Hand-over note after a visit to a builder of cleanroom assembly cells, who sells them from a catalogue to makers of optics and medical devices.

He needs a four-axis SCARA robot arm for these cells, 3,000 a year.

**Work**
- Payload 6 kg at most, usually 2 kg. Reach 700 mm, and work as close as 270 mm to the column's axis. Swing at least 120° to either side.
- Tool stroke at least 150 mm, down to 40 mm below the base's seat; the arm stands on a pedestal.
- Tool speed, arm stretched: 6 m/s across. Up and down: 1 m/s.
- Half a turn in 0.4 s with a tool of 0.1 kg m². Presses parts in with 100 N.
- Repeats within ±0.03 mm in the plane.
- If power fails, the load stays up, and the arm still knows its position afterwards.

**Room and surroundings**
- ISO 14644-1 class 4. The cell offers suction through an 8 mm tube.
- Nothing higher than 900 mm above the pedestal, where the filters hang.
- At the tool axis the arm's head is at most 125 mm wide, to pass between trays.
- At most 20 kg.

**Fixed by others**
- Pedestal: four M8 threads on 150 x 150 mm, and two 6 mm dowels 150 mm apart, midway between front and rear threads. A swapped robot must come back onto its taught points.
- Tools clamp on a round end, 20 h7, at least 25 mm long.
- His controller: 200 V, 600 W of motors in all. Its emergency stop cuts motor and brake supplies.
- Above the elbow the tool builder wants 15 signal cores, two 6 mm air tubes and one of 4 mm.

**Money and works**
- Works cost up to 4,000 euros, without controller.
- Our works builds machines, but has no hobs for cutting teeth, and its assemblers neither solder nor crimp.

**Design reasoning**

## What the work asks of each axis

Links of 425 and 275 mm give the 700 mm. To work at 270 mm the elbow must fold by 142°; I allow ±150°, which reaches in to 232 mm. The shoulder gets ±132° and the stroke 170 mm. The shaft's end travels from 116.5 mm above the seat to 53.5 mm below it.

The controller's 600 W become two 200 W servos for the arm and two of 100 W for the shaft. All run at 5,000 rpm.

| Axis | Needs | Has |
|---|---|---|
| Shoulder, 80:1 | about 6 kg m² stretched (6 x 0.7² = 2.9 is payload, the rest estimated), to 6.5 rad/s in 0.4 s: 98 N m | 120 N m peak, 375°/s |
| Elbow, 50:1 | about 0.8 kg m² (estimated), to 10.5 rad/s in 0.2 s: 42 N m | 56 N m peak, 600°/s |
| Lift, 20 mm lead | pressing 100 N; holding 7 kg, 69 N | 130 N rated, 390 N peak |
| Roll, 14.9:1 | 0.1 x 4π / 0.4² = 7.9 N m | 10 N m peak, 2,000°/s |

Stretched, the tool moves at 6.54 x 0.7 + 10.47 x 0.275 = 7.5 m/s. With 100:1 at both joints it would reach only 5.1 m/s.

## Choices that shape the arm

| Question | Chosen | Alternative | Why it loses |
|---|---|---|---|
| Joint reducers | strain wave, on their own crossed rollers | planetary, 3 arcmin backlash | 0.0009 rad x 700 = 0.6 mm at the tool |
| Lift and roll | one hollow shaft with screw and spline grooves, two turning nuts | a slide that carries the roll motor | 0.64 kg more to lift, and moving leads inside the seals |
| Roll reduction | two belts in series | one belt at the needed 8.2:1 | 17 teeth need a wheel of 140, 134 mm across, in a head of 125 |
| Leads to the forearm | conduit over the top | through both joints | needs hollow reducers and motors, against the cost aim |
| Links and base | die castings | milled from solid | the first arm alone starts as a 9 kg block |

## A stiff arm that a die can make

The first arm is 50 mm deep and open underneath, so that it leaves the die without loose cores. An open section twists easily, so 2.8 mm ribs run zigzag between 4.2 mm walls and pass through the bosses of both stop bolts.

Payload and arm load the shoulder's rollers with about 90 N m (6 x 9.81 x 0.7 = 41, the rest estimated). The reducer's moment rating must be confirmed with its supplier.

The base's core draws out to the rear. That leaves one large opening, which the connector plate closes.

## One shaft, two nuts

The lift motor turns the screw nut through 36 and 54 teeth. The roll motor turns the spline nut through 17:90 and 16:45. For a pure turn both nuts must turn together, or the shaft would climb.

At the motor's peak of 0.96 N m the roll belts pull 118 and 399 N; they bear 135 and 450 N. The drive's current limit holds the tool to 10 N m.

The second belt's pinion hangs below its bearings. Its 399 N puts 399 x 48.7 / 22 = 880 N on the lower 6001 bearing, before belt tension. The intermediate pulley is dished, so this bearing reaches down inside the first belt's width.

A 20 mm lead runs back under load, so both shaft motors have spring-applied brakes of 0.38 N m, which close when their supply is cut. The lift's holds 0.38 x 1.5 x 2π / 0.02 = 179 N against 69 N. The roll's keeps the shaft from spinning down through a held screw nut. Shoulder and elbow move level and need none to hold the load, but without them they coast after an emergency stop.

Urethane buffers on the shaft meet the nuts' side 1.3 mm past each end of the stroke.

## Keeping particles and grease inside

Two bellows cover the shaft. Each ends on a ring with a thin ball bearing, so the shaft turns without twisting it. Windows in the forearm's deck let air pass from one bellows to the other. Foam gaskets, squeezed from 2 to 1.4 mm, close the covers and the connector plate. An 8 mm union there takes the cell's suction, which reaches the forearm through the conduit. O-rings and a lip seal on each arm motor's shaft hold the reducers' grease.

## Pieces and how they are made

| Pieces | Material | Process | What it asks |
|---|---|---|---|
| Base, first arm, forearm frame | aluminium A380 | die cast, milled, powder coated | draft, even walls, bare milled seats |
| Top and bottom cover | ABS | injection moulded | 2.5 and 2 mm walls, draft |
| Connector plate, plug panel, user panel, brackets | steel DC01 | laser cut, some bent, zinc plated | one 2 mm sheet |
| Motor plates | steel S235 | laser cut, tapped | slots for belt tension |
| Arm cap | aluminium 5052 | laser cut, coated | flat, countersunk |
| Shoulder flange, stop collars; spindle | steel C45 | turned, milled; nickel, bare | round blanks |
| Motor flanges, nut plate, housing, stop tube, seal and bellows rings | aluminium 6061 | turned, most drilled | round blanks |
| Three large pulleys | aluminium 6061 | turned, grooves drilled and milled | round groove roots |
| Bearing spacer | steel 11SMnPb30 | turned | round, from bar |
| Gaskets | foam | die cut | flat strips |
| Buffers | TPU | sawn from tube | plain sleeves |
| Two boards | FR4 | surface mount | standoffs |

Without hobs, each groove of the large pulleys is a drilled round whose mouth is then rounded. The small flanged pulleys are bought, as are servos, reducers, shaft with nuts, belts, bearings, seals, bellows, conduit and connectors.

## Leads without soldering or crimping

The harness arrives finished and tested; the connector plate's own leads must be bought ready made too. In the base the harness's motor, brake and signal leads end in six coded plugs on a panel behind the connector plate, and its resolver leads plug into a board. That board's lithium cell keeps the turn counts while the power is off. A second board, in the forearm, switches the brakes. Rubber inserts grip the leads at both ends of the conduit.

## Building and servicing it

1. Join shoulder motor, reducer and flange, and lower them into the base.
2. Bolt on the first arm, then the elbow reducer.
3. Fit out the forearm frame with shaft, belts and shaft motors, and set it on the elbow.
4. Add the elbow motor, user panel with harness, top cover and conduit.
5. Plug the harness into the connector plate, and close it.
6. Fit buffers, bellows and collars to the shaft.

The connector plate comes 160 mm off with everything plugged in, for changing the cell. A gauge key in milled slots sets shoulder and elbow to zero. Two 6 H7 dowel holes in the foot bring the base back to its place.

## Check against the brief

| Target | Verdict |
|---|---|
| 700 mm reach; work at 270 mm; ±120° | met: 700; 232 mm; ±132° |
| 6 kg payload | drives met at peak; rated at 40 N m, the shoulder may pull its 98 N m only (40 / 98)² = 17% of the time, so the buyer must give his cycle and the motors' heat be worked out from it; reducer's moment rating to be confirmed, sag to be tested |
| Stroke 150 mm, 40 mm below seat | met: 170 and 53.5 mm |
| 6 m/s across, 1 m/s lift | met: 7.5 m/s; 1.1 m/s, or 1.06 while the tool turns at 900°/s |
| Half turn in 0.4 s | met: 10 N m against 7.9 |
| 100 N press | drive met: 130 N rated; the arm's bending to be tested |
| ±0.03 mm | to be tested |
| ISO class 4 | to be tested |
| Load stays up, position kept | brakes met; cell life, estimated at two years, to be tested |
| 900 mm height | met: about 790 mm at the end of the swing, taking the conduit's arch as a half circle |
| Head 125 mm | met: 110 mm |
| 20 kg | met: 18 kg |
| Pedestal, 20 h7 tool end, user lines | met in size: tool end 30 mm long, its h7 still to be written into the shaft's order; a swapped robot's return to its taught points to be tested |
| 200 V, 600 W | met |
| 4,000 euros | not costed, quotes needed before release; served by solid-shaft reducers, the outside conduit, two motor sizes and die castings |

Weak spots, both still open:
- The arm is slender. I estimate 0.5 mm of sag with 6 kg at full reach and a first resonance near 17 Hz, both still to be tested, so heavy loads need time to settle. Pressing with 100 N bends it upward, by about 0.8 mm on the same estimate, and tilts the shaft. The buyer has yet to say what tilt and settling time his work allows; if it is less than the tests show, the first arm needs thicker walls and ribs or a deeper section.
- The buffers at shoulder and elbow stop only slow overruns, but an emergency stop leaves these motors dead and the arm coasting, at the shoulder with 6 x 6.54² / 2 = 128 J or more, so that it can break through and hit someone. A safe stop is thus missed: even if the shoulder buffer's 3.7 mm wall gave way entirely, its M8 bolt would have to bear 128 / 0.0037 = 35,000 N on average. For both joints it has to be worked out how far a stop must give, what force bolts, castings and reducers then bear, and how much swing is left. Before release both joints must get stops that are proved by test to catch the arm at full speed with 6 kg; the model still lacks such stops.

design.py (build123d, millimetres) builds the pieces and their assembly, and ends with product, the parts list, where each made piece names the folder of its shop programs. Its other words: bodies: what moves as one, the first standing still; joins: how the copies of a body hold; joints: a tree, each at 0 in the pose drawn; stops: copies that meet at the end of a range; couples: gears, screws, belts and cables; cables: drawn only; order: each copy with the way it comes from, and how far; show: about six seconds of the product at work; stands: false if it is held, hung or bolted down; mounted: what a wall, door or bench holds; slings: cloth or cord fast to two bodies; part_of: the larger machine; yearly: how many are made in a year; spec: the ratings, loads, sizes and flows of such a product; drives: what moves each axis; tools: tool points with their payload; unit: two parts of one bought reducer or screw; tolerances: datums, sizes and fits that matter, by piece. Part 1 of 4:

FILE: design.py
"""Four-axis cleanroom SCARA robot, 700 mm reach, 6 kg payload.

The three castings and both covers carry their heights above the table. Base: the front is -y.
First arm: x runs from the shoulder to the elbow. Forearm: x runs from the elbow to the shaft.
"""
import functools
import math

from build123d import *


# ---- Axes
ARM1, ARM2, STROKE = 425, 275, 170
J1_RANGE, J2_RANGE, J4_RANGE = 132, 150, 360
J1_POSE, J2_POSE = -90, 130  # from the base's front, and from the stretched arm
OVERRUN = 1.5  # degrees from the end of a range to its buffer

# ---- Threads and screws
PITCH = {3: 0.5, 4: 0.7, 5: 0.8, 8: 1.25, 10: 1.5, 36: 1.5}
TAP_DRILL = {3: 2.5, 4: 3.3, 5: 4.2, 8: 6.8, 10: 8.5, 36: 34.5}
CLEAR = {3: 3.4, 4: 4.5, 5: 5.5, 8: 9}
CAP_HEAD = {3: (5.5, 2.5), 4: (7, 3), 5: (8.5, 4), 8: (13, 6), 10: (16, 8)}  # ISO 4762: head, key
BUTTON_HEAD = {3: (5.7, 1.65, 2), 4: (7.6, 2.2, 2.5)}  # ISO 7380: head, height, key
WASHER = {3: (3.2, 7, 0.5), 4: (4.3, 9, 0.8), 5: (5.3, 10, 1)}  # ISO 7089
CLINCH_NUT = (5.4, 7.9, 2)  # self-clinching M4: hole, body, height
STUD_D, STUD_L = 4, 10  # self-clinching M4, for the earth leads
M4_BORE = 7.5  # counterbore for an M4 head
LEAD = 0.5  # lead-in chamfer of bores and spigots
PLAY = 0.03  # off the diameter of each pilot
REAM_STOCK, REAM_RUN_OUT = 0.2, 0.6  # a reamed hole is drilled so much smaller, and deeper
STOCK = 0.5  # on the machined faces of the die castings
# Mastering: shoulder and elbow stand at zero when a gauge key 4 x 7 enters the slots of both links; the lift's zero is its upper stop, and the roll's the flat on the shaft
ZERO_SLOT_W, ZERO_SLOT_DEPTH, ZERO_SLOT_CORNER = 4, 3, 1.5


def tan(degrees):
    return math.tan(math.radians(degrees))


def polar(r, degrees, centre=(0, 0)):
    return centre[0] + r * math.cos(math.radians(degrees)), centre[1] + r * math.sin(math.radians(degrees))


def circle_of(count, r, start=0, centre=(0, 0)):
    return [polar(r, start + k * 360 / count, centre) for k in range(count)]


def both_sides(*places):
    return [(x, side * y) for x, y in places for side in (1, -1)]


def shifted(places, centre):
    return [(centre[0] + x, centre[1] + y) for x, y in places]


# ---- Hat-type strain wave reducers on crossed rollers, sizes 25 and 20; z = 0 is the circular spline's free face
GEAR1 = dict(spline=85, width=10, teeth=63.5, inner_pcd=77, race=90, od=110, outer_pcd=102, length=34, rim=90, m=4, small_ring=67, large_ring=92)
GEAR2 = dict(spline=70, width=8.5, teeth=50.8, inner_pcd=62, race=73, od=90, outer_pcd=84, length=28.5, rim=72, m=3, small_ring=54, large_ring=73)
RATIO1, RATIO2 = 80, 50
HAT_T, WAVE_W, WAVE_HUB, WAVE_L, WAVE_SET_Z = 3, 8.5, 26, 17, 13.5
OLDHAM_D, OLDHAM_T, WAVE_LIP = 32, 2, 1.5  # the coupling between hub and cam; the hub's lip stops on the shaft's end
SEAL_GROOVE_W, SEAL_GROOVE_DEPTH = 2, 1.15  # for a cord of 1.5


def inner_bolts(gear):
    return circle_of(16, gear["inner_pcd"] / 2, 11.25)


def outer_bolts(gear):
    return circle_of(12, gear["outer_pcd"] / 2)


def seal_groove_r(gear):
    return gear["large_ring"] / 2 + 0.85


# ---- AC servo motors, 200 W (flange 60, its shaft 5 longer to order) and 100 W with holding brake (flange 40); z = 0 is the flange's face
SERVO_200 = dict(size=60, lug=6, frame=66, brake=0, length=92, pilot=50, pilot_l=3, pcd=70, shaft=14, shaft_l=35, flat=1, flat_l=17, stator=50, rotor=31, holes=(45, 135, 225, 315))
SERVO_100 = dict(size=40, lug=6, frame=56, brake=27, length=101, pilot=30, pilot_l=2.5, pcd=46, shaft=8, shaft_l=25, flat=0.5, flat_l=21, stator=33, rotor=20, holes=(135, 315))
SOCKET = (9, 14, 8)  # keyed sockets on the motors' sides: out, across, along
BRAKE_DISC, BRAKE_HUB = (30, 3), (14, 10)  # diameter, length


def servo_bolts(servo):
    return [polar(servo["pcd"] / 2, a) for a in servo["holes"]]


# ---- Base
BASE_H, BASE_TOP, BASE_BACK = 166, 165, 149  # the flange's seat, the deck behind it, the rear face
COLUMN_R, COLLAR_R, COLLAR_Z, COLLAR_BLEND_Z = 65.5, 68, 145, 128
BASE_WALL, BASE_DRAFT = 4, 0.75  # the die draws from front to back
BASE_FLOOR_Z, BASE_CEILING_Z = 5.5, 160  # at the rear face
BASE_BORE = 106
FOOT_HALF, FOOT_FRONT, FOOT_H, FOOT_CORNER, FOOT_DRAFT = 85, 67, 9.5, 8, 0.55
FOOT_RELIEF_HALF, FOOT_RELIEF, FOOT_BLEND = 64, 1.5, 1
SOLE_POCKET_Z, SOLE_CORNER, FOOT_BOSS_R = 5, 2, 8
FOOT_BOLTS = [(x, y) for x in (-75, 75) for y in (-50, 100)]  # M8 on 150 x 150
FOOT_SEAT_Z, FOOT_SEAT_D = 8, 16  # the bolts are M8 x 25 and are drawn down to the table's face
FOOT_PINS, FOOT_PIN_D, FOOT_PIN_BOSS_R = [(-75, 25), (75, 25)], 6, 6.5  # H7, for the table's dowels, so that a robot goes back onto its taught points
BEAD_X, BEAD_R, BEAD_HEIGHTS = 62.7, 4, (20, 80, 140)  # carry the connector plate's threads
PLATE_SCREWS = [(x, z) for x in (-BEAD_X, BEAD_X) for z in BEAD_HEIGHTS]
PLATE_THREAD, PLATE_PAD_D = 10, 6.4  # the plate is screwed down on bare pads, which set the gasket's squeeze and earth the base
CONDUIT_Y, CONDUIT_THREAD = 124, 36  # the arm clears the fitting even with a buffer crushed flat
BUFFER_D, BUFFER_BORE, BUFFER_H, STOP_BOSS_D = 20, 12.6, 8, 16
J1_STOP_R, J1_STOP_Z = 80.5, 168
J1_STOP_ANGLE = J1_RANGE + OVERRUN + 2 * math.degrees(math.asin((BUFFER_D + CAP_HEAD[10][0]) / 4 / J1_STOP_R))
J1_STOPS = [polar(J1_STOP_R, -90 + side * J1_STOP_ANGLE) for side in (1, -1)]

# ---- Connector plate; places are (x, z)
SHEET_T, BEND_R = 2, 2
PLATE_HALF, PLATE_Z0, PLATE_Z1, PLATE_CORNER = 67, 2.5, 164, 3
GASKET_T, GASKET_FITTED, GASKET_W = 2, 1.4, 10
PLATE_Y = BASE_BACK + GASKET_FITTED
POWER_AT, SIGNAL_AT, PLATE_DSUB_AT = (-28, 34), (28, 34), (-30, 70)
PLATE_AIR_6, PLATE_AIR_4, EXHAUST_AT = [(12, 72), (38, 72)], (25, 98), (38, 138)
SENSOR_BOARD_AT, EARTH_STUDS = (-25, 118), [(-6, 14), (6, 14), (-22, 12), (22, 12)]
RECEPTACLE_THREAD, LAMP_THREAD, BUTTON_THREAD = 25, 22, 12
UNION_THREAD = {4: 10, 6: 12, 8: 16}  # by the tube
DSUB_SHELL, DSUB_CUT, DSUB_PITCH, DSUB_HOLE = (27.5, 10.7), (28.2, 11.4), 33.3, 3.2  # D-sub DA-15, IEC 60807: its rear shell goes through the sheet, which is tapped M3 for its jack screws
PANEL_PLAY = 0.4

# ---- Plug panel: it stands behind the connector plate, and the harness plugs into it; places are (x, z)
PLUG_PANEL, PLUG_PANEL_Z = (110, 44), 42
PLUG_POSTS = [(x, z) for x in (-50, 50) for z in (26, 58)]
PLUG_POST_L, PLUG_POST_AF, PLUG_POST_THREAD = 60, 7, 10
# A socket's place, width and height, and the place of the rib that lets in only its own plug. Each plug passes the conduit's fittings.
COUPLINGS = {"Shoulder": dict(at=(-35, 30), size=(12, 12), rib=-3), "Elbow": dict(at=(-14, 30), size=(12, 12), rib=-1), "Lift": dict(at=(-35, 52), size=(12, 12), rib=1), "Roll": dict(at=(-14, 52), size=(12, 12), rib=3),
             "Brake": dict(at=(9, 30), size=(16, 12), rib=2), "User": dict(at=(11, 52), size=(20, 9), rib=4)}
COUPLING_HALF, COUPLING_WALL, COUPLING_PLAY, PLUG_END = 10, 1, 0.2, 20  # from the panel's face: each end of a socket, and the end of its plug
BARB, LATCH_W, LATCH_Z = 0.6, 3, (5, 7.5)
SERVICE_PULL = 160  # every lead lets the connector plate come so far off its seat

# ---- Boards
BOARD_L, BOARD_T, BOARD_CORNER, BOARD_HOLE = 68, 1.6, 2, 3.2
BRAKE_BOARD_W, BRAKE_BOARD_HOLES = 44, both_sides((-15, 29), (15, 29))
SENSOR_BOARD_W, SENSOR_BOARD_HOLES = 62, both_sides((-6, 29), (24, 29))
CELL_AT, CELL_PINS, CELL_PEG, CELL_PEG_D = (-21.5, 0), 52, (6, 23.25), 2.6  # the AA holder beside them: its middle, from pin to pin, and its two fixing holes
STANDOFF_D, STANDOFF_L = 4.2, 8
SENSOR_PLUGS = {"controller": (10, -21), **{axis: (2 + 4 * k, 6.5 * k - 8) for k, axis in enumerate(("shoulder", "elbow", "lift", "roll"))}}
BRAKE_PLUGS = {"harness": (-1, 14), "lamp": (3, 29), "button": (-5.25, 29), "lift": (-5.5, -28), "roll": (5, -28)}

# ---- Shoulder flange; z = 0 is its seat on the base
RING_D, RING_T, RING_SPIGOT_L, RING_RECESS, RING_BORE = 135, 10, 3, 2, 65
RING_SPIGOT_D = BASE_BORE - 0.15
RING_BOLT_R = 59
RING_BOLTS = circle_of(12, RING_BOLT_R, 15)
RING_DOWELS = [polar(RING_BOLT_R, a) for a in (0, 210)]  # the flange goes on one way only
DOWEL_D, DOWEL_L, DOWEL_IN, DOWEL_PRESS, DOWEL_HOLE = 4, 10, 5.5, 0.02, 6  # ISO 2338 m6, pressed so far into the flange, and sliding in the base
RING_ZERO_SLOT = (56, RING_D / 2 + 3)  # toward the rear, from radius to radius
RING_BOLT_SEAT, RING_SPLINE_SEAT = 5.5, 1.5
GEAR1_Z = BASE_H + RING_T - RING_RECESS

# ---- Motor flanges; z = 0 is the motor's face
FLANGE_T, MOTOR_TO_GEAR, FLANGE_BORE = 7, 18, 40
FLANGE1 = dict(od=103, bolt_r=47, spigot=RING_BORE, length=15, ring=62)
FLANGE2 = dict(od=94, bolt_r=42.5, spigot=53, length=17, ring=50)
FLANGE_GROOVE_W, FLANGE_GROOVE_DEPTH, FLANGE_GROOVE_BACK = 2, 1.2, 4  # the groove starts this far from the spigot's end
PILOT_GLAND_D = SERVO_200["pilot"] + 2 * SEAL_GROOVE_W  # for an O-ring round the motor's pilot
LIP_SEAL_D, LIP_SEAL_W, LIP_SEAT_L, LIP_SHOULDER_D, LIP_SHOULDER_T = 24, 7, 7.5, 20, 1.5  # DIN 3760 A 14 x 24 x 7, pressed in from the motor's side, its lip toward the grease
PILOT_RECESS = SERVO_200["pilot_l"] + 0.5
LIP_SEAT_Z = PILOT_RECESS + LIP_SEAT_L
MOTOR1_Z = GEAR1_Z - MOTOR_TO_GEAR


def flange_bolts(flange):
    return circle_of(4, flange["bolt_r"])


# ---- First arm
ARM_Z0, ARM_Z1, ARM_DRAFT, ARM_EDGE = 178, 228, 2, 2
ARM_OUTLINE = [(0, 0, 61.8), (ARM1, 0, 52.7)]  # at its underside
ARM_LAND_R, ARM_STEP = 76, 1  # its top is a step lower between two round lands
J2_STOP_R, J2_STOP_Z = 59, ARM_Z1
ARM_WALL, ARM_ROOF_Z, ARM_RIB, CORE_DRAFT, POCKET_CORNER = 4.2, 222.8, 2.8, 1.5, 2.4
ARM_RIB_PATH = [(55, 0), (J1_STOP_R, 0), (121, -58), (196, 56), (268, -54), (335, 52), (ARM1 - J2_STOP_R, 0), (ARM1 - 45, 0)]  # it runs through both stop bolts' bosses
GEAR1_SEAT_Z = GEAR1_Z + GEAR1["length"]
GEAR1_ROOM_R, GEAR1_PILOT_L, ARM_DECK_Z = 56.8, 4, 214
ARM_SCALLOPS, ARM_SCALLOP_R = both_sides(polar(56, 67)), 3.4  # core out where the ring meets the side walls
CAP_D, CAP_T, CAP_WELL_R, CAP_THREAD = 114, 3, 55.9, 7
CAP_SCREWS = circle_of(4, 34, 45)
GEAR2_SEAT_Z, GEAR2_DECK_Z, GEAR2_BOSS_Z = 226, 221, 206
GEAR2_Z = GEAR2_SEAT_Z + GEAR2["length"]
J1_STOP, J2_STOP = (J1_STOP_R, 0), (ARM1 - J2_STOP_R, 0)
STOP_THREAD, J1_STOP_THREAD, J1_STOP_SEAT_Z = 14, 19, 179.5
HEAD_SEAT_W, WASHER_SEAT_D = 10, 7.6  # the reducers' screws bear on milled faces, which stay bare
ARM_HEAD_SEAT_R = (GEAR1["outer_pcd"] + WASHER_SEAT_D) / 2
GEAR1_HOLLOW_Z, GEAR2_HOLLOW_Z = GEAR1_SEAT_Z + 1.5, GEAR2_SEAT_Z - 1  # inside the seats
ARM_ZERO_SLOTS = [(-65, -54), (ARM1 + 47, ARM1 + 55)]  # under its heel and on its tip, from x to x
# The shoulder's O-ring is stretched over the collar of a ring that sits in the flexspline's rim; the arm's gland then closes the groove round it
SEAL_RING_BORE, SEAL_RING_SPIGOT, SEAL_RING_COLLAR = 84, (GEAR1["rim"] - 0.1, 2), (GEAR1["large_ring"] + 0.2, 1)  # diameter, length
ARM_GLAND_D = 96
PORT_BOSS_D, PORT1_Z, PORT2_Z = 17, 216.5, 217  # an M8 grease port on each axis, by which the arm is also clamped for milling

# ---- Belts and pulleys with round teeth, HTD 3M and 5M
# The belt's back and land from its pitch line; half its tooth (along the belt, below the land); the pulley's groove depth and tip radius
HTD3 = dict(pitch=3, back=0.8, land=0.38, tooth=[(1.1, 0), (0.88, 0.55), (0.65, 0.94), (0.35, 1.15)], depth=1.28, tip=0.3)
HTD5 = dict(pitch=5, back=1.17, land=0.57, tooth=[(1.8, 0), (1.44, 0.97), (1.07, 1.61), (0.58, 1.94)], depth=2.16, tip=0.45)
# root: the diameter of the grooves' round root, by the pulley's teeth. The small pulleys are bought, with flanges and with flanks opened by so many degrees (ISO 13050).
# The pulls are those at the motors' peak of 0.96 N m, without losses.
LIFT_BELT = dict(HTD3, small=36, large=54, root={36: 1.9, 54: 1.9}, flank=9, flange=38, teeth=153, width=9, z=298)  # pulls 56 N, and bears 81
ROLL_BELT_1 = dict(HTD3, small=17, large=90, root={17: 2, 90: 1.95}, flank=15, flange=20, teeth=113, width=15, z=262)  # pulls 118 N, and bears 135
ROLL_BELT_2 = dict(HTD5, small=16, large=45, root={16: 3.2, 45: 3.2}, flank=10, flange=29, teeth=64, width=25, z=239.35)  # pulls 399 N, and bears 450
PULLEY_HUB_D, PULLEY_HUB_L, PULLEY_FLANGE_T, PULLEY_FLARE, PULLEY_SIDE_PLAY = 16, 7, 1.2, 0.4, 1.3  # the bought pulleys; a flange falls away from the belt toward its rim


def pitch_r(belt, teeth):
    return teeth * belt["pitch"] / (2 * math.pi)


def tip_r(belt, teeth):
    return round(pitch_r(belt, teeth) - belt["land"], 2)


def groove_r(belt, teeth):
    """The circle on which the roots of the grooves have their centres."""
    return tip_r(belt, teeth) - belt["depth"] + belt["root"][teeth] / 2


def over_flanges(belt):
    return belt["width"] + PULLEY_SIDE_PLAY + 2 * PULLEY_FLANGE_T


def pulley_middle(belt):
    """From the end of a motor pulley's hub to the middle of its belt."""
    return PULLEY_HUB_L + over_flanges(belt) / 2


def pitch_radii(belt):
    return pitch_r(belt, belt["small"]), pitch_r(belt, belt["large"])


def span(belt):
    """The distance between the pulleys at which the belt is taut."""
    (r1, r2), length = pitch_radii(belt), belt["teeth"] * belt["pitch"]
    c = length / 3
    for _ in range(30):
        a = math.asin((r2 - r1) / c)
        c = (length - math.pi * (r1 + r2) - 2 * a * (r2 - r1)) / (2 * math.cos(a))
    return c


def behind(centre, belt, y):
    """Where a belt's small pulley stands on the line y, behind the large one."""
    return centre[0] - math.sqrt(span(belt) ** 2 - (centre[1] - y) ** 2), y


QUILL = (ARM2, 0)
IDLER = behind(QUILL, ROLL_BELT_2, 0)
ROLL_MOTOR = behind(IDLER, ROLL_BELT_1, 24)
LIFT_MOTOR = behind(QUILL, LIFT_BELT, -21)

# ---- Ball screw spline 20 x 20. It goes in from above with both nuts on its shaft: their square flanges face each other and pass between the posts
SHAFT_D, SHAFT_BORE, SHAFT_Z, SHAFT_L, SCREW_LEAD = 20, 14, 116.5, 500, 20
SHAFT_END, SHAFT_FLAT = 30, (14, 10, 1)  # the flat: from the end, long, deep
NUT_FLANGE_D, NUT_FLANGE_AF, NUT_FLANGE_T, NUT_PILOT, NUT_RING_L, NUT_THREAD = 72, 58, 6, 56, 21, 10
NUT_BOLTS = circle_of(4, 32, 45)
# z: the flange's inner face, from which the pulley's face and the nut's end are measured outward
SPLINE_NUT = dict(z=268.5, ring=47, pcd=39, face=24.5, body=29, end=61.5)
SCREW_NUT = dict(z=270.5, ring=43, pcd=36, face=47, body=43, end=47)
NUT_PLATE_D, NUT_PLATE_T, NUT_POSTS = 84, 6, [polar(36.5, a) for a in (-90, 0, 90)]
# Nut pulleys, from their undersides: toothed face, height, the depth of the nut's pilot
# The roll's has a flange under its belt (diameter, flat face, thickness), a recess for the screw heads and a well for the nut's bearing (diameter, depth)
ROLL_PULLEY = dict(belt=ROLL_BELT_2, height=27.8, bore=30, pilot=8.5, flange=(76, 73.5, 1.5), recess=(50, 10.3), well=(58, 5.5), nut=SPLINE_NUT)
LIFT_PULLEY = dict(belt=LIFT_BELT, face=11, height=30, hub=48, bore=25, pilot=25, nut=SCREW_NUT)
ROLL_PULLEY_Z = SPLINE_NUT["z"] - SPLINE_NUT["face"] + ROLL_PULLEY["pilot"] - ROLL_PULLEY["height"]
LIFT_PULLEY_Z = SCREW_NUT["z"] + SCREW_NUT["face"] - LIFT_PULLEY["pilot"]


def pulley_bolts(nut):
    return circle_of(6, nut["pcd"] / 2)


# ---- Intermediate pulley and roll pinion, keyed to a spindle in two bearings 6001
PINION_H = over_flanges(ROLL_BELT_2)
IDLER_Z = ROLL_BELT_2["z"] - PINION_H / 2
WHEEL_H, WHEEL_WEB, WHEEL_DISH_D = 16.5, 7.3, 76
WHEEL_HOLES, WHEEL_HOLE_D = circle_of(4, 24, 45), 7  # it is held by them while its teeth are cut
WHEEL_SHIM = (12.1, 18, 1)  # DIN 988, between its web and the inner ring
SPINDLE_D, SPINDLE_HEAD_D, SPINDLE_HEAD_T, SPINDLE_L, SPINDLE_THREAD, SPINDLE_LEAD = 12, 18, 1.5, 66, 11, 1
SPINDLE_KEY, SPINDLE_KEY_AF, SPINDLE_KEY_DEPTH, SPINDLE_KEY_HOLE = 5, 5.05, 4, 6  # a hexagon in its head holds it while the end screw is tightened
KEY_W, KEY_L, KEY_SEAT, KEY_WAY = 4, 28, 2.5, 1.8  # DIN 6885 A 4 x 4: its depth in the shaft and in the hubs
KEY_Z = PINION_H + WHEEL_WEB - 0.2 - KEY_L / 2
BEARING_6001, BEARING_6804 = (12, 28, 8, 17.1), (20, 32, 7, 23.8)  # bore, outside, width, inner ring
HOUSING_Z, HOUSING_H, HOUSING_D, HOUSING_BORE = IDLER_Z + PINION_H + WHEEL_WEB + WHEEL_SHIM[2], 30, 33, 24
HOUSING_FOOT_Z, HOUSING_FOOT_D, HOUSING_FOOT_T = 15.5, 58, 5  # it reaches down through the raised deck, into the dish
HOUSING_SLOTS = both_sides((13, 19.5), (-13, 19.5))
BEARING_FLOAT = 0.4  # the upper seat is so much deeper than its bearing
SPINDLE_FIT = 0.01  # off its diameter, in pulley and bearings
SPACER_D, SPACER_BORE, SPACER_L = 16, 12.2, HOUSING_H - 2 * BEARING_6001[2]
SPACER_COLLAR_D, SPACER_COLLAR_L = HOUSING_BORE - 0.8, 4  # keeps it on the axis until the spindle is in
END_WASHER = (5.3, 15, 2)  # DIN 7349 M5
SLOT_TRAVEL = 4

# ---- Motor plates; the lift's is the roll's turned over
MOTOR_PLATE_T = 4
MOTOR_PLATE_OUTLINE = [(x, y, 7) for x, y in ((29, -14), (29, 7), (15, 15), (-15, 15), (-28.5, -12), (-15, -15), (15, -15))]
MOTOR_PLATE_SLOTS = [(28, -14), (28, 7), (-27.5, -12)]
ROLL_OVERHANG, LIFT_OVERHANG = 19.5, 11.5  # from a motor's face to the middle of its belt
ROLL_PLATE_Z, LIFT_PLATE_Z = ROLL_BELT_1["z"] + ROLL_OVERHANG - MOTOR_PLATE_T, LIFT_BELT["z"] + LIFT_OVERHANG - MOTOR_PLATE_T

# ---- Forearm frame
FRAME_Z0, DECK_Z0, DECK_Z1 = 243, 257, 261.5
FRAME_OUTLINE, FRAME_DRAFT = [(0, 0, 57), (*QUILL, 49)], 0.8
FRAME_WALL, FRAME_CORNER, ELBOW_ROOM_R = 4.6, 2.2, 50.5
BELT_ROOM = [(*QUILL, 41.5), (117.5, 28.5, 18), (150, -30.5, 14.6)]  # what the bottom cover closes
NOSE_ROOM = [BELT_ROOM[0], (*IDLER, 43.5)]
WHEEL_ROOM, ROOM_WALL = [(232.5, -36.8, 8), (232.5, 36.8, 8), (117.5, 30, 18), (150, -32.3, 14.6)], 4.5
PAN_BEAD_D, PAN_BEAD_Y = 6.4, 48.4  # they thicken the walls where the bottom cover's rear screws go in
RAISED_OUTLINE, RAISED_Z0, RAISED_Z1 = [(238.5, -43.5, 5), (238.5, 43.5, 5), (117.5, 31.5, 21.4), (149, -34.5, 17.5)], 271.5, 275.5  # the deck is raised over the first roll belt, from wall to wall
GEAR2_PILOT_Z, GEAR2_PILOT_R = 252, 39.5
MOTOR2_Z = GEAR2_Z + MOTOR_TO_GEAR
FLANGE2_SEAT_Z, FLANGE2_SEAT_R, ELBOW_HEAD_SEAT_D = MOTOR2_Z - FLANGE_T, (37, 41.5), 70
SPLINE_SEAT_Z, SPLINE_SEAT_R, SPLINE_HEAD_Z = SPLINE_NUT["z"] - NUT_FLANGE_T, 30.5, DECK_Z0 + STOCK
POST_D, POST_DRAFT, POST_THREAD = 8.6, 0.9, 10
LUG_Z, LUG_R, LUG_WALL, LUG_CORNER = 230, 67, 6, 2  # its flat ends cover the whole buffer
LUG_ZERO_SLOT = (48, 61)
LUG_PAD_Z, LUG_PAD_ANGLE = 240.5, 38  # a low pad runs on from each end
LUG_ANGLE = 180 - J2_RANGE - OVERRUN - math.degrees(math.asin(BUFFER_D / 2 / J2_STOP_R))
IDLER_HOLE, ROLL_MOTOR_HOLE = 37.5, 26
AIR_WINDOWS, AIR_WINDOW_D = [(159, -32), (163, 34), *both_sides((229, 32))], 16  # the air that one bellows drives out goes through them into the other
TOOLING_HOLES, TOOLING_HOLE_D = [(130, -2), (193, -35), (211, 35)], 7  # the frame is held by them while it is milled
BRACKET_X, BRACKET_W, BRACKET_Z, BRACKET_TOP, BRACKET_FOOT = 67, 40, 269, 414, 21
BRACKET_PITCH, BRACKET_FOOT_HOLE, BRACKET_SCREW_Z, BRAKE_BOARD_Z = 22, 12.5, 407, 348

# ---- Top cover
COVER_WALL, COVER_DRAFT = 2.5, 3
SKIRT_Z0, SKIRT_Z1, SKIRT_DRAFT = 244, 299.5, 2.7
SKIRT_OUTLINE = [(0, 0, 63), (*QUILL, 55.2)]
HOOD_OUTLINE = [(0, 0, 55.7), (*QUILL, 47.5)]
ROOF_Z, ROOF_KNEE, ROOF_SLOPE, ROOF_BLEND, ROOF_EDGE = 422, 116, 22.3, 60, 5
LEAN_Z, LEAN = 375, 2.5  # above this height the sides curve in
COVER_SCREWS = both_sides((-24, 46.7), (237, 45.5))
FLUTE_R, FLUTE_EDGE = 6.5, 6
SILL_Z, SILL_BACK, SILL_SEAT_R = 302, 0.3, 4.8  # each flute ends on a sill above the skirt's ledge, which carries its screw
NECK_Z, NECK_R, NECK_STEP_Z, NECK_FOOT_R, NECK_FOOT_Z, NECK_BLEND = 396, 23.5, 381, 26.4, 335, 6
WINDOW = [(0, 0, 25.5), (84, -17, 10), (84, 17, 10)]
ROOF_SCREWS = both_sides((-25.5, 17.5), (96, 28.5))
COVER_POST_Z = SKIRT_Z1 - COVER_WALL  # the cover is screwed down on four posts, which set its gasket's squeeze on the frame's rim
FRAME_Z1, COVER_GASKET_W, GASKET_WEB = COVER_POST_Z - GASKET_FITTED, 5, 2.5

# ---- User panel
PANEL_Z, PANEL_HALF, PANEL_FRONT, PANEL_CORNER, PANEL_LIP = ROOF_Z - COVER_WALL, 38, 104, 8, 20
LAMP_AT, BUTTON_AT, PANEL_DSUB_AT = (40, -9), (64, -16), (48, 17)
PANEL_STUD = (20, 27)
PANEL_AIR_6, PANEL_AIR_4 = [(84, -14), (84, 12)], (66, 2)
BRACKET_FEET = both_sides(*[(BRACKET_X + s * BRACKET_PITCH / 2, PANEL_HALF + SHEET_T - BRACKET_FOOT_HOLE) for s in (1, -1)])

# ---- Bottom cover
PAN_WALL, PAN_DRAFT, DUCT_Z, SUMP_Z, SUMP_EDGE = 2, 7, 231.5, 220.5, 6
PAN_Z, PAN_RIM = FRAME_Z0 - GASKET_FITTED, 5.5  # the flange under its gasket
SUMP_OUTLINE = [(*QUILL, BELT_ROOM[0][2] + PAN_WALL + 0.2), (IDLER[0] - 1, 0, 20.5)]  # round the nose it is one bowl with the duct; its tail is upright and longer, to clear the spindle wherever the belt's tension puts it
PAN_SCREWS = both_sides((149, 49.2), (277, 45.3))
PAN_EAR_D, PAN_EAR_Z, PAN_THREAD = 11, 232, 9
PAN_SINK_D, PAN_SEAT_Z, PAN_COLLAR_D = 7.4, 239, 6.4  # the heads lie inside the ears, whose collars set the gasket's squeeze
LOW_NECK_R, LOW_NECK_Z, LOW_STEP_R, LOW_STEP_Z = 29.3, 203, 31, 218.5  # the cuff is pushed up to the step

# ---- Collars, bellows and conduit
COLLAR_D, COLLAR_H, COLLAR_SLIT = 40, 11, 1.5
SHIM = (20.1, 28, 1.5)  # DIN 988, between a collar and the inner ring of its bellows bearing, and between a circlip and its buffer
COLLAR_SCREW_X, COLLAR_SEAT_Y = 15, 7.5
LOWER_COLLAR_Z, UPPER_COLLAR_Z = SHAFT_Z + SHAFT_END, SHAFT_Z + SHAFT_L
CUFF_RING_D, CUFF_RING_H, CUFF_RING_BORE, CUFF_RING_GAP = 42, 13, 29.5, 1
CIRCLIP_T, CIRCLIP_GROOVE_D, CIRCLIP_GROOVE_W = 1.2, 19, 1.3  # DIN 471 20, behind each bellows bearing
CIRCLIP_BACK = COLLAR_H + SHIM[2] + BEARING_6804[2]
CIRCLIP_Z = (LOWER_COLLAR_Z + CIRCLIP_BACK, UPPER_COLLAR_Z - CIRCLIP_BACK - CIRCLIP_T)
# The lift's stops, inside the bellows: two urethane buffers under the spline nut's end, and one over a tube on the screw nut
SHAFT_BUFFER_D, SHAFT_BUFFER_BORE, SHAFT_BUFFER_H, LIFT_OVERRUN = 28, 19.6, 18.5, 1.3
BUFFER_SHIM_Z = (CIRCLIP_Z[0] + CIRCLIP_T, CIRCLIP_Z[1] - SHIM[2])
SHAFT_BUFFER_Z = (*[BUFFER_SHIM_Z[0] + SHIM[2] + k * SHAFT_BUFFER_H for k in (0, 1)], BUFFER_SHIM_Z[1] - SHAFT_BUFFER_H)
STOP_TUBE_D, STOP_TUBE_BORE, STOP_FLANGE_D, STOP_FLANGE_T, STOP_SPIGOT_L = 28, 22, 46, 4, 2
STOP_TUBE_Z = LIFT_PULLEY_Z + LIFT_PULLEY["height"]
STOP_TUBE_H = SHAFT_BUFFER_Z[2] - STROKE - LIFT_OVERRUN - STOP_TUBE_Z
BELLOWS_R, BELLOWS_ROOT_R, BELLOWS_WALL, FOLDS = 46, 24.5, 0.4, 16  # the folds pack 10 past the stroke, where the buffers have long stopped the shaft
BAND_W, BAND_T, BAND_LAP, BAND_TURN, LOW_BAND_TURN, CUFF_BEAD = 10.5, 0.8, 200, 236, 200, 0.6
CONDUIT_D, CONDUIT_ROOT_D, CONDUIT_BORE, CONDUIT_PITCH, CONDUIT_ARCH_Z = 35, 31, 29, 6, 525
FITTING_D, FITTING_H, FITTING_SEAT, FITTING_HEXAGON = 47, 31.5, 14, (42, 5)  # the hexagon of its foot: across flats, height
GRIP_D, GRIP_L, GRIP_FLANGE, GRIP_VENT, STEM_L = 28.6, 12, (34, 2), 10, 9  # a slit rubber insert with a hole for each lead, in each fitting
LANES, LANE_D = circle_of(12, 10, 90), (5, 3.5, 6, 3.5, 4.5, 4, 4.5, 4, 4.5, 3.5, 6, 3.5)


# ======================================================================== Shapes that many pieces use

def hull(circles, z=0, inset=0):
    """The face inside a taut band round circles (x, y, r), given counter-clockwise."""
    circles = [(x, y, r - inset) for x, y, r in circles]
    ways = [math.degrees(math.atan2(b[1] - a[1], b[0] - a[0]) - math.acos((a[2] - b[2]) / math.dist(a[:2], b[:2]))) for a, b in zip(circles, circles[1:] + circles[:1])]
    edges = []
    for k, (x, y, r) in enumerate(circles):
        after, turn = circles[(k + 1) % len(circles)], (ways[k] - ways[k - 1]) % 360
        edges.append(Edge.make_three_point_arc(*[(*polar(r, ways[k - 1] + f * turn, (x, y)), z) for f in (0, 0.5, 1)]))
        edges.append(Edge.make_line((*polar(r, ways[k], (x, y)), z), (*polar(after[2], ways[k], after), z)))
    return Face(Wire(edges))


def drafted(circles, z0, z1, draft, inset=0, edge=0):
    """A hull that narrows by its draft from z0 to z1, where its edge may be rounded."""
    solid = Solid.make_loft([hull(circles, z0, inset).outer_wire(), hull(circles, z1, inset + abs(z1 - z0) * tan(draft)).outer_wire()], ruled=True)
    return solid.fillet(edge, solid.edges().filter_by_position(Axis.Z, z1 - 0.01, z1 + 0.01).filter_by(Plane.XY)) if edge else solid


def section(*points):
    """Half a section through the z axis, from (r, z) points."""
    return Face(Wire.make_polygon([(r, 0, z) for r, z in points]))


def cone(at, r, z0, z1, draft, edge=0):
    """Radius r at z0; it narrows by its draft toward z1, where its edge may be rounded."""
    solid = Solid.revolve(section((0, z0), (r, z0), (r - abs(z1 - z0) * tan(draft), z1), (0, z1)), 360, Axis.Z)
    if edge:
        solid = solid.fillet(edge, [e for e in solid.edges().filter_by(GeomType.CIRCLE) if abs(e.arc_center.Z - z1) < 0.01])
    return solid.translate((*at, 0))


def rounds(places, d, z0, z1, mode=Mode.ADD):
    with Locations(*[(x, y, (z0 + z1) / 2) for x, y in places]):
        Cylinder(d / 2, abs(z1 - z0), mode=mode)


def holes(places, d, z0, z1):
    rounds(places, d, z0, z1, Mode.SUBTRACT)


def drill_depth(m, depth):
    """A blind thread's core is drilled three pitches deeper."""
    return depth + 3 * PITCH[m]


def blind_threads(places, m, z, depth, way=-1):
    holes(places, m, z - way, z + way * depth)
    holes(places, TAP_DRILL[m], z, z + way * drill_depth(m, depth))


def bore(at, d, mouth_z, floor_z):
    """A machined bore with a lead-in at its mouth."""
    way = math.copysign(1, mouth_z - floor_z)
    tool = Solid.revolve(section((0, floor_z), (d / 2, floor_z), (d / 2, mouth_z - way * LEAD), (d / 2 + LEAD + 0.6, mouth_z + way * 0.6), (0, mouth_z + way * 0.6)), 360, Axis.Z)
    add(tool.translate((*at, 0)), mode=Mode.SUBTRACT)


def zero_slot(ends, z0, z1, turn=0):
    """A mastering slot along x, or turned about the z axis."""
    with BuildSketch(Plane.XY.offset(z0).rotated((0, 0, turn))) as plan:
        with Locations((sum(ends) / 2, 0)):
            RectangleRounded(ends[1] - ends[0], ZERO_SLOT_W, ZERO_SLOT_CORNER)
    extrude(plan.sketch, z1 - z0, dir=(0, 0, 1), mode=Mode.SUBTRACT)


def hexagon(af, z0, z1, mode=Mode.ADD):
    extrude(Face(Wire.make_polygon([(*p, z0) for p in circle_of(6, af / math.sqrt(3))])), z1 - z0, dir=(0, 0, 1), mode=mode)


def pockets(sketch, corner, z0, z1, draft, edge):
    """Cored pockets that open downward at z0: each large face of the sketch, grown by the radius of its corners."""
    tools = []
    for face in sketch.faces().filter_by(lambda f: f.area > 100):
        face = Face(face.outer_wire().offset_2d(corner, Kind.ARC))
        tool = Solid.extrude_taper((face if face.normal_at().Z > 0 else -face).translate((0, 0, z0)), (0, 0, z1 - z0), draft)
        tools.append(tool.fillet(edge, tool.faces().sort_by(Axis.Z)[-1].edges()))
    return tools


O = [(0, 0)]

# ======================================================================== Base

def column_outline(inset=0):
    return [(0, 0, COLUMN_R - inset), (0, 2 * BASE_BACK, COLUMN_R - inset + 2 * BASE_BACK * tan(BASE_DRAFT))]


def along_x(*points):
    """A wide prism from its side view (y, z)."""
    return Solid.extrude(Face(Wire.make_polygon([(-100, y, z) for y, z in points])), (200, 0, 0))


@functools.cache
def base_room():
    """What the core leaves: it is drawn out through the rear face."""
    rise = lambda y: (BASE_BACK - y) * tan(BASE_DRAFT)
    front, back = -COLLAR_R, BASE_BACK + 10
    with BuildPart() as room:
        extrude(hull(column_outline(BASE_WALL)), BASE_H, dir=(0, 0, 1))
        add(along_x((front, BASE_FLOOR_Z + rise(front)), (back, BASE_FLOOR_Z + rise(back)), (back, BASE_CEILING_Z - rise(back)), (front, BASE_CEILING_Z - rise(front))), mode=Mode.INTERSECT)
        fillet([e for e in room.edges() if e.bounding_box().size.Z < 5 and e.center().Y < back - 1], 2)
        for x, z in PLATE_SCREWS:
            add(Solid.make_cone(BEAD_R + rise(front), BEAD_R + rise(back + 1), back + 1 - front, Plane((x, front, z), z_dir=(0, 1, 0))), mode=Mode.SUBTRACT)
    return room.part


def base_openings():
    """Cored through the deck, for the shoulder flange and the conduit's fitting."""
    return [cone(at, d / 2 - STOCK + 0.2, BASE_H + 1, BASE_CEILING_Z - 6, 3.2) for at, d in (((0, 0), BASE_BORE), ((0, CONDUIT_Y), TAP_DRILL[CONDUIT_THREAD]))]


def foot_outline():
    spread, side, nose = 2 * BASE_BACK * tan(FOOT_DRAFT), FOOT_HALF - FOOT_CORNER, FOOT_CORNER - FOOT_FRONT
    return [(-side, nose, FOOT_CORNER), (side, nose, FOOT_CORNER), (side + spread, nose + 2 * BASE_BACK, FOOT_CORNER), (-side - spread, nose + 2 * BASE_BACK, FOOT_CORNER)]


@functools.cache
def sole_pockets():
    """They core out the foot beside the column, and lead the foot bolts' holes."""
    with BuildSketch() as plan:
        add(hull(foot_outline(), inset=BASE_WALL + SOLE_CORNER))
        add(hull(column_outline(), inset=-SOLE_CORNER), mode=Mode.SUBTRACT)
        with Locations(*FOOT_BOLTS):
            Circle(FOOT_BOSS_R + SOLE_CORNER, mode=Mode.SUBTRACT)
        with Locations(*FOOT_PINS):
            Circle(FOOT_PIN_BOSS_R + SOLE_CORNER, mode=Mode.SUBTRACT)
        with Locations((0, 2 * BASE_BACK - BASE_WALL - SOLE_CORNER)):
            Rectangle(4 * FOOT_HALF, 2 * BASE_BACK, mode=Mode.SUBTRACT)
    return [*pockets(plan.sketch, SOLE_CORNER, -STOCK, SOLE_POCKET_Z, 4.5, 1), *[cone(at, CLEAR[8] / 2 - STOCK, -STOCK, FOOT_SEAT_Z - 1, 4) for at in FOOT_BOLTS]]


@functools.cache
def base_casting():
    foot_top = lambda y: FOOT_H + (y + FOOT_FRONT) * tan(FOOT_DRAFT)
    with BuildPart() as foot:
        extrude(hull(foot_outline(), -STOCK), 20, dir=(0, 0, 1))
        add(along_x((-100, -5), (300, -5), (300, foot_top(300)), (-100, foot_top(-100))), mode=Mode.INTERSECT)
        fillet(foot.faces().sort_by(Axis.Z)[-1].edges(), 1)
    with BuildPart() as column:
        extrude(hull(column_outline(), FOOT_RELIEF), BASE_TOP - FOOT_RELIEF, dir=(0, 0, 1))
        fillet(column.faces().sort_by(Axis.Z)[-1].edges(), 2)
    with BuildPart() as base:
        add([foot.part, column.part])
        fillet(base.edges(Select.NEW).filter_by_position(Axis.Z, FOOT_H - 1, FOOT_H + 5), FOOT_BLEND)
        revolve(section((0, COLLAR_BLEND_Z), (COLUMN_R - 1, COLLAR_BLEND_Z), (COLLAR_R, COLLAR_Z), (COLLAR_R, BASE_TOP - 0.5), (COLLAR_R - 2, BASE_H + STOCK), (0, BASE_H + STOCK)), Axis.Z)
        split(bisect_by=Plane.XZ.offset(-BASE_BACK), keep=Keep.TOP)
        add([cone(at, STOP_BOSS_D / 2 + 0.3, BASE_TOP - 1, J1_STOP_Z, 4) for at in J1_STOPS])
        add(cone((0, CONDUIT_Y), FITTING_D / 2 - 1, BASE_TOP - 1, BASE_H, 10))
        add(base_room(), mode=Mode.SUBTRACT)
        add([Solid.make_cone(PLATE_PAD_D / 2 + 0.1, PLATE_PAD_D / 2, GASKET_FITTED, Plane((x, BASE_BACK, z), z_dir=(0, 1, 0))) for x, z in PLATE_SCREWS])
        add([*base_openings(), *sole_pockets()], mode=Mode.SUBTRACT)
        with BuildSketch(Plane.XZ):  # the foot stands on its two sides
            with Locations((0, FOOT_RELIEF - 2)):
                Trapezoid(2 * FOOT_RELIEF_HALF + 2, 4, 75)
        extrude(amount=200, both=True, mode=Mode.SUBTRACT)
    return base.part


def make_base():
    with BuildPart() as base:
        add(base_casting())
        split(bisect_by=Plane.XY, keep=Keep.TOP)
        holes(O, 2 * COLLAR_R + 2, BASE_H, BASE_H + 1)
        bore((0, 0), BASE_BORE, BASE_H, BASE_CEILING_Z - 4)
        holes(RING_BOLTS, 4, BASE_CEILING_Z - 4, BASE_H)
        holes(RING_DOWELS, DOWEL_D + PLAY, BASE_CEILING_Z - 4, BASE_H)
        holes(FOOT_PINS, FOOT_PIN_D, 0, FOOT_H + 2)
        holes(J1_STOPS, 8, BASE_CEILING_Z - 4, J1_STOP_Z)
        holes([(0, CONDUIT_Y)], CONDUIT_THREAD, BASE_CEILING_Z - 4, BASE_H)
        holes(FOOT_BOLTS, CLEAR[8], 0, FOOT_SEAT_Z)
        holes(FOOT_BOLTS, FOOT_SEAT_D, FOOT_SEAT_Z, 14)
        for d, depth in ((4, PLATE_THREAD), (TAP_DRILL[4], drill_depth(4, PLATE_THREAD))):
            with BuildSketch(Plane.XZ.offset(-PLATE_Y)):
                with Locations(*PLATE_SCREWS):
                    Circle(d / 2)
            extrude(amount=depth, mode=Mode.SUBTRACT)
    return base.part


PLATE_ROUNDS = [(POWER_AT, RECEPTACLE_THREAD), (SIGNAL_AT, RECEPTACLE_THREAD), (PLATE_AIR_4, UNION_THREAD[4]), (EXHAUST_AT, UNION_THREAD[8]), *[(at, UNION_THREAD[6]) for at in PLATE_AIR_6]]
DSUB_SCREWS = [(-DSUB_PITCH / 2, 0), (DSUB_PITCH / 2, 0)]


def plate_outline():
    with BuildSketch() as outline:
        with Locations((0, (PLATE_Z0 + PLATE_Z1) / 2)):
            RectangleRounded(2 * PLATE_HALF, PLATE_Z1 - PLATE_Z0, PLATE_CORNER)
        with Locations(*PLATE_SCREWS):
            Circle(CLEAR[4] / 2, mode=Mode.SUBTRACT)
    return outline.sketch


def connector_plate_blank():
    with BuildSketch() as blank:
        add(plate_outline())
        for at, thread in PLATE_ROUNDS:
            with Locations(at):
                Circle((thread + PANEL_PLAY) / 2, mode=Mode.SUBTRACT)
        with Locations(PLATE_DSUB_AT):
            RectangleRounded(*DSUB_CUT, 2, mode=Mode.SUBTRACT)
    return blank.sketch


def make_connector_plate():
    """z = 0 is its outer face."""
    with BuildPart() as plate:
        extrude(connector_plate_blank(), SHEET_T)
        holes(shifted(DSUB_SCREWS, PLATE_DSUB_AT), 3, 0, SHEET_T)
        holes(shifted(SENSOR_BOARD_HOLES, SENSOR_BOARD_AT), STANDOFF_D, 0, SHEET_T)
        holes(EARTH_STUDS + PLUG_POSTS, STUD_D, 0, SHEET_T)
    return plate.part


def plug_panel_blank():
    with BuildSketch() as blank:
        with Locations((0, PLUG_PANEL_Z)):
            RectangleRounded(*PLUG_PANEL, PLATE_CORNER)
        with Locations(*PLUG_POSTS):
            Circle(CLEAR[4] / 2, mode=Mode.SUBTRACT)
        for coupling in COUPLINGS.values():
            with Locations(coupling["at"]):
                RectangleRounded(*[side + COUPLING_PLAY for side in coupling["size"]], 0.3, mode=Mode.SUBTRACT)
    return blank.sketch


def make_plug_panel():
    with BuildPart() as panel:
        extrude(plug_panel_blank(), SHEET_T)
    return panel.part


GASKET_OUTLINE = (2 * PLATE_HALF, PLATE_Z1 - PLATE_Z0, PLATE_CORNER)
GASKET_WINDOW = (GASKET_OUTLINE[0] - 2 * GASKET_W, GASKET_OUTLINE[1] - GASKET_W, PLATE_CORNER)


def make_plate_gasket():
    with BuildPart() as gasket:
        with BuildSketch():
            with Locations((0, (PLATE_Z0 + PLATE_Z1) / 2)):
                RectangleRounded(*GASKET_OUTLINE)
                RectangleRounded(*GASKET_WINDOW, mode=Mode.SUBTRACT)
            with Locations(*[(x + math.copysign(GASKET_W / 2, x), z) for x, z in PLATE_SCREWS]):  # notches that hug the pads
                SlotCenterToCenter(GASKET_W, PLATE_PAD_D, mode=Mode.SUBTRACT)
        extrude(amount=GASKET_T)
    return gasket.part


def bare_board(width, places):
    with BuildPart() as board:
        with BuildSketch():
            RectangleRounded(width, BOARD_L, BOARD_CORNER)
        extrude(amount=BOARD_T)
        holes(places, BOARD_HOLE, 0, BOARD_T)
    return board.part


def make_sensor_board():
    with BuildPart() as board:
        add(bare_board(SENSOR_BOARD_W, SENSOR_BOARD_HOLES))
        holes(shifted([CELL_PEG, (-CELL_PEG[0], -CELL_PEG[1])], CELL_AT), CELL_PEG_D, 0, BOARD_T)
    return board.part


def make_brake_board():
    return bare_board(BRAKE_BOARD_W, BRAKE_BOARD_HOLES)


def make_stop_buffer():
    """A urethane sleeve, stretched over the head of an M8 stop bolt."""
    with BuildPart() as buffer:
        rounds(O, BUFFER_D, 0, BUFFER_H)
        holes(O, BUFFER_BORE, 0, BUFFER_H)
    return buffer.part


# ======================================================================== Shoulder and elbow flanges

def make_shoulder_flange():
    r, spigot = RING_D / 2, RING_SPIGOT_D / 2
    with BuildPart() as flange:
        revolve(section((0, -RING_SPIGOT_L), (spigot - LEAD, -RING_SPIGOT_L), (spigot, LEAD - RING_SPIGOT_L), (spigot, 0), (r - LEAD, 0), (r, LEAD), (r, RING_T - LEAD), (r - LEAD, RING_T), (0, RING_T)), Axis.Z)
        bore((0, 0), GEAR1["spline"] + PLAY, RING_T, RING_T - RING_RECESS)
        bore((0, 0), RING_BORE, -RING_SPIGOT_L, RING_T)
        holes(RING_BOLTS, CLEAR[4], 0, RING_T)
        holes(RING_BOLTS, M4_BORE, RING_BOLT_SEAT, RING_T)
        holes(inner_bolts(GEAR1), CLEAR[4], -RING_SPIGOT_L, RING_T)
        holes(inner_bolts(GEAR1), M4_BORE, -RING_SPIGOT_L, RING_SPLINE_SEAT)
        holes(flange_bolts(FLANGE1), 4, -RING_SPIGOT_L, RING_T)
        holes(RING_DOWELS, DOWEL_D - DOWEL_PRESS, 0, DOWEL_HOLE)
        holes(RING_DOWELS, DOWEL_D - REAM_STOCK, 0, DOWEL_HOLE + REAM_RUN_OUT)
        zero_slot(RING_ZERO_SLOT, RING_T - ZERO_SLOT_DEPTH, RING_T, 90)
    return flange.part

def motor_flange(flange):
    r, spigot, length = flange["od"] / 2, (flange["spigot"] - PLAY) / 2, flange["length"]
    groove, root = length - FLANGE_GROOVE_BACK, flange["spigot"] / 2 - FLANGE_GROOVE_DEPTH
    with BuildPart() as part:
        revolve(section((0, 0), (r - LEAD, 0), (r, LEAD), (r, FLANGE_T - LEAD), (r - LEAD, FLANGE_T), (spigot, FLANGE_T), (spigot, groove), (root, groove), (root, groove + FLANGE_GROOVE_W),
                        (spigot, groove + FLANGE_GROOVE_W), (spigot, length - LEAD), (spigot - LEAD, length), (0, length)), Axis.Z)
        holes(O, LIP_SHOULDER_D, 0, length)
        holes(O, FLANGE_BORE, LIP_SEAT_Z + LIP_SHOULDER_T, length)
        holes(O, SERVO_200["pilot"] + PLAY, 0, PILOT_RECESS)
        bore((0, 0), LIP_SEAL_D, PILOT_RECESS, LIP_SEAT_Z)
        holes(O, PILOT_GLAND_D, 0, SEAL_GROOVE_DEPTH)
        holes(flange_bolts(flange), CLEAR[4], 0, FLANGE_T)
        holes(servo_bolts(SERVO_200), 4, 0, FLANGE_T)
    return part.part


def make_shoulder_motor_flange():
    return motor_flange(FLANGE1)


def make_elbow_motor_flange():
    return motor_flange(FLANGE2)


def make_seal_ring():
    """z = 0 lies on the flexspline's rim."""
    inside, (spigot, depth), (collar, height) = SEAL_RING_BORE / 2, SEAL_RING_SPIGOT, SEAL_RING_COLLAR
    with BuildPart() as ring:
        revolve(section((inside, -depth), (spigot / 2 - LEAD, -depth), (spigot / 2, LEAD - depth), (spigot / 2, 0), (collar / 2, 0), (collar / 2, height), (inside, height)), Axis.Z)
    return ring.part


# ======================================================================== First arm

ELBOW_AT, ARM_CAST_Z = (ARM1, 0), ARM_Z0 - STOCK  # the rim is milled with the shoulder's seat, and is the datum for the elbow's
ELBOW_BOLTS = shifted(outer_bolts(GEAR2), ELBOW_AT)
ELBOW_SHORT_BOLTS, ELBOW_LONG_BOLTS = ELBOW_BOLTS[::3], [at for k, at in enumerate(ELBOW_BOLTS) if k % 3]


def arm_pockets():
    """Between the zigzag ribs that stiffen the open section against twisting."""
    with BuildSketch() as plan:
        add(hull(ARM_OUTLINE, inset=ARM_WALL + POCKET_CORNER))
        Circle(GEAR1_ROOM_R + ARM_RIB + POCKET_CORNER, mode=Mode.SUBTRACT)
        with Locations(ELBOW_AT):
            Circle(ARM_OUTLINE[1][2] - ARM_WALL + ARM_RIB + POCKET_CORNER, mode=Mode.SUBTRACT)
        for a, b in zip(ARM_RIB_PATH, ARM_RIB_PATH[1:]):
            add(hull([(*a, ARM_RIB / 2), (*b, ARM_RIB / 2)], inset=-POCKET_CORNER), mode=Mode.SUBTRACT)
    return pockets(plan.sketch, POCKET_CORNER, ARM_CAST_Z, ARM_ROOF_Z, CORE_DRAFT, 1)


def elbow_room():
    with BuildPart() as room:
        add(cone(ELBOW_AT, ARM_OUTLINE[1][2] - ARM_WALL, ARM_CAST_Z, GEAR2_DECK_Z - STOCK, CORE_DRAFT, 1))
        for x, y in ELBOW_LONG_BOLTS:
            add(drafted([(x, y, 4.2), (ARM1 + (x - ARM1) * 1.2, y * 1.2, 4.2)], GEAR2_DECK_Z + 1, GEAR2_BOSS_Z - STOCK, 2), mode=Mode.SUBTRACT)
        add(cone(ELBOW_AT, PORT_BOSS_D / 2, GEAR2_DECK_Z, PORT2_Z, 5), mode=Mode.SUBTRACT)
    return room.part


def arm_step():
    """What is missing from the arm's top between its lands; the rounded edge follows the step down."""
    with BuildPart() as step:
        extrude(hull(ARM_OUTLINE, ARM_ROOF_Z, -2), ARM_Z1 + 1 - ARM_ROOF_Z, dir=(0, 0, 1))
        add(drafted(ARM_OUTLINE, ARM_CAST_Z, ARM_Z1 - ARM_STEP, ARM_DRAFT, inset=-0.05, edge=ARM_EDGE), mode=Mode.SUBTRACT)
        add([cone(at, ARM_LAND_R, ARM_Z1 + 2, ARM_ROOF_Z - 1, -20) for at in ((0, 0), ELBOW_AT)], mode=Mode.SUBTRACT)
    return step.part


@functools.cache
def first_arm_casting():
    pilot_z = GEAR1_SEAT_Z - GEAR1_PILOT_L
    with BuildPart() as arm:
        add(drafted(ARM_OUTLINE, ARM_CAST_Z, ARM_Z1, ARM_DRAFT, edge=ARM_EDGE))
        add(arm_step(), mode=Mode.SUBTRACT)
        add(arm_pockets(), mode=Mode.SUBTRACT)
        add(cone(J1_STOP, STOP_BOSS_D / 2 + 0.8, ARM_ROOF_Z + 1, J1_STOP_SEAT_Z, 1))
        add(cone(J2_STOP, STOP_BOSS_D / 2 - 1, ARM_ROOF_Z + 1, J2_STOP_Z - STOP_THREAD - 7, 3))
        add(elbow_room(), mode=Mode.SUBTRACT)
        add(cone((0, 0), GEAR1_ROOM_R, ARM_CAST_Z, pilot_z, CORE_DRAFT, 0.6), mode=Mode.SUBTRACT)
        add([cone(at, ARM_SCALLOP_R, ARM_CAST_Z, ARM_DECK_Z - 3, CORE_DRAFT, 1) for at in ARM_SCALLOPS], mode=Mode.SUBTRACT)
        add(cone((0, 0), GEAR1["od"] / 2 - STOCK, pilot_z, GEAR1_SEAT_Z - STOCK, 3, 0.6), mode=Mode.SUBTRACT)
        add(cone((0, 0), GEAR1["rim"] / 2 - 2, pilot_z, GEAR1_HOLLOW_Z, 5, 0.8), mode=Mode.SUBTRACT)
        add(cone((0, 0), CAP_D / 2 + 0.5, ARM_Z1, ARM_Z1 - CAP_T, 4), mode=Mode.SUBTRACT)
        add(cone((0, 0), CAP_WELL_R, ARM_Z1 - CAP_T, ARM_DECK_Z + STOCK, 3, 0.8), mode=Mode.SUBTRACT)
        add([cone(at, 4.4, ARM_DECK_Z - 1, ARM_Z1 - CAP_T, 2.5) for at in CAP_SCREWS])
        add(cone((0, 0), PORT_BOSS_D / 2, ARM_DECK_Z, PORT1_Z, 5))
        add(cone(ELBOW_AT, GEAR2["od"] / 2 - STOCK, ARM_Z1, GEAR2_SEAT_Z + STOCK, 5), mode=Mode.SUBTRACT)
        add(cone(ELBOW_AT, GEAR2["rim"] / 2 - 2, ARM_Z1, GEAR2_HOLLOW_Z, 5, 0.8), mode=Mode.SUBTRACT)
        add(cone(J1_STOP, TAP_DRILL[10] / 2 - 0.3, ARM_CAST_Z, ARM_ROOF_Z, 1), mode=Mode.SUBTRACT)  # cores out the stop bolts' bosses
        add(cone(J2_STOP, TAP_DRILL[8] / 2 - 0.3, J2_STOP_Z, J2_STOP_Z - STOP_THREAD - 4, 1.5), mode=Mode.SUBTRACT)
    return arm.part


def ring_cut(at, r0, r1, z0, z1):
    add(Solid.revolve(section((r0, z0), (r1, z0), (r1, z1), (r0, z1)), 360, Axis.Z).translate((*at, 0)), mode=Mode.SUBTRACT)


def make_first_arm():
    with BuildPart() as arm:
        add(first_arm_casting())
        split(bisect_by=Plane.XY.offset(ARM_Z0), keep=Keep.TOP)
        bore((0, 0), GEAR1["od"] + PLAY, GEAR1_SEAT_Z - GEAR1_PILOT_L, GEAR1_SEAT_Z)
        bore((0, 0), ARM_GLAND_D, GEAR1_SEAT_Z, GEAR1_SEAT_Z + SEAL_GROOVE_DEPTH)
        zero_slot(ARM_ZERO_SLOTS[0], ARM_Z0, ARM_Z0 + ZERO_SLOT_DEPTH)
        zero_slot(ARM_ZERO_SLOTS[1], ARM_Z1 - ZERO_SLOT_DEPTH, ARM_Z1)
        ring_cut((0, 0), ARM_HEAD_SEAT_R - HEAD_SEAT_W, ARM_HEAD_SEAT_R, ARM_DECK_Z, ARM_DECK_Z + 2)
        holes(outer_bolts(GEAR1), CLEAR[4], GEAR1_SEAT_Z, ARM_DECK_Z)
        blind_threads(CAP_SCREWS, 3, ARM_Z1 - CAP_T, CAP_THREAD)
        holes([J1_STOP], CAP_HEAD[10][0] + 2, ARM_Z0, J1_STOP_SEAT_Z)
        blind_threads([J1_STOP], 10, J1_STOP_SEAT_Z, J1_STOP_THREAD, 1)
        bore(ELBOW_AT, GEAR2["od"] + PLAY, ARM_Z1, GEAR2_SEAT_Z)
        ring_cut(ELBOW_AT, seal_groove_r(GEAR2) - SEAL_GROOVE_W / 2, seal_groove_r(GEAR2) + SEAL_GROOVE_W / 2, GEAR2_SEAT_Z - SEAL_GROOVE_DEPTH, GEAR2_SEAT_Z)
        for places, z in ((ELBOW_LONG_BOLTS, GEAR2_BOSS_Z), (ELBOW_SHORT_BOLTS, GEAR2_DECK_Z)):
            holes(places, WASHER_SEAT_D, z - 1, z)
        holes(ELBOW_BOLTS, CLEAR[3], GEAR2_BOSS_Z, GEAR2_SEAT_Z)
        holes([(0, 0), ELBOW_AT], 8, GEAR1_SEAT_Z, GEAR2_SEAT_Z)
        blind_threads([J2_STOP], 8, J2_STOP_Z, STOP_THREAD)
    return arm.part


COUNTERSINK = 6.8  # for ISO 10642 M3


def make_arm_cap():
    with BuildPart() as cap:
        rounds(O, CAP_D, 0, CAP_T)
        with Locations(*[(x, y, CAP_T) for x, y in CAP_SCREWS]):
            CounterSinkHole(CLEAR[3] / 2, COUNTERSINK / 2, counter_sink_angle=90)
    return cap.part


# ======================================================================== Forearm frame

ROLL_POSTS, LIFT_POSTS = shifted(MOTOR_PLATE_SLOTS, ROLL_MOTOR), shifted([(x, -y) for x, y in MOTOR_PLATE_SLOTS], LIFT_MOTOR)
HOUSING_BOLTS, SPLINE_BOLTS = shifted(HOUSING_SLOTS, IDLER), shifted(NUT_BOLTS, QUILL)
NUT_POST_Z = SCREW_NUT["z"] + NUT_FLANGE_T
# Posts and bosses on the deck whose tops are milled: places, height. The posts have blind threads, the bosses are tapped through.
FRAME_POSTS = [(LIFT_POSTS, LIFT_PLATE_Z), (shifted(NUT_POSTS, QUILL), NUT_POST_Z), (ROLL_POSTS[2:], ROLL_PLATE_Z)]
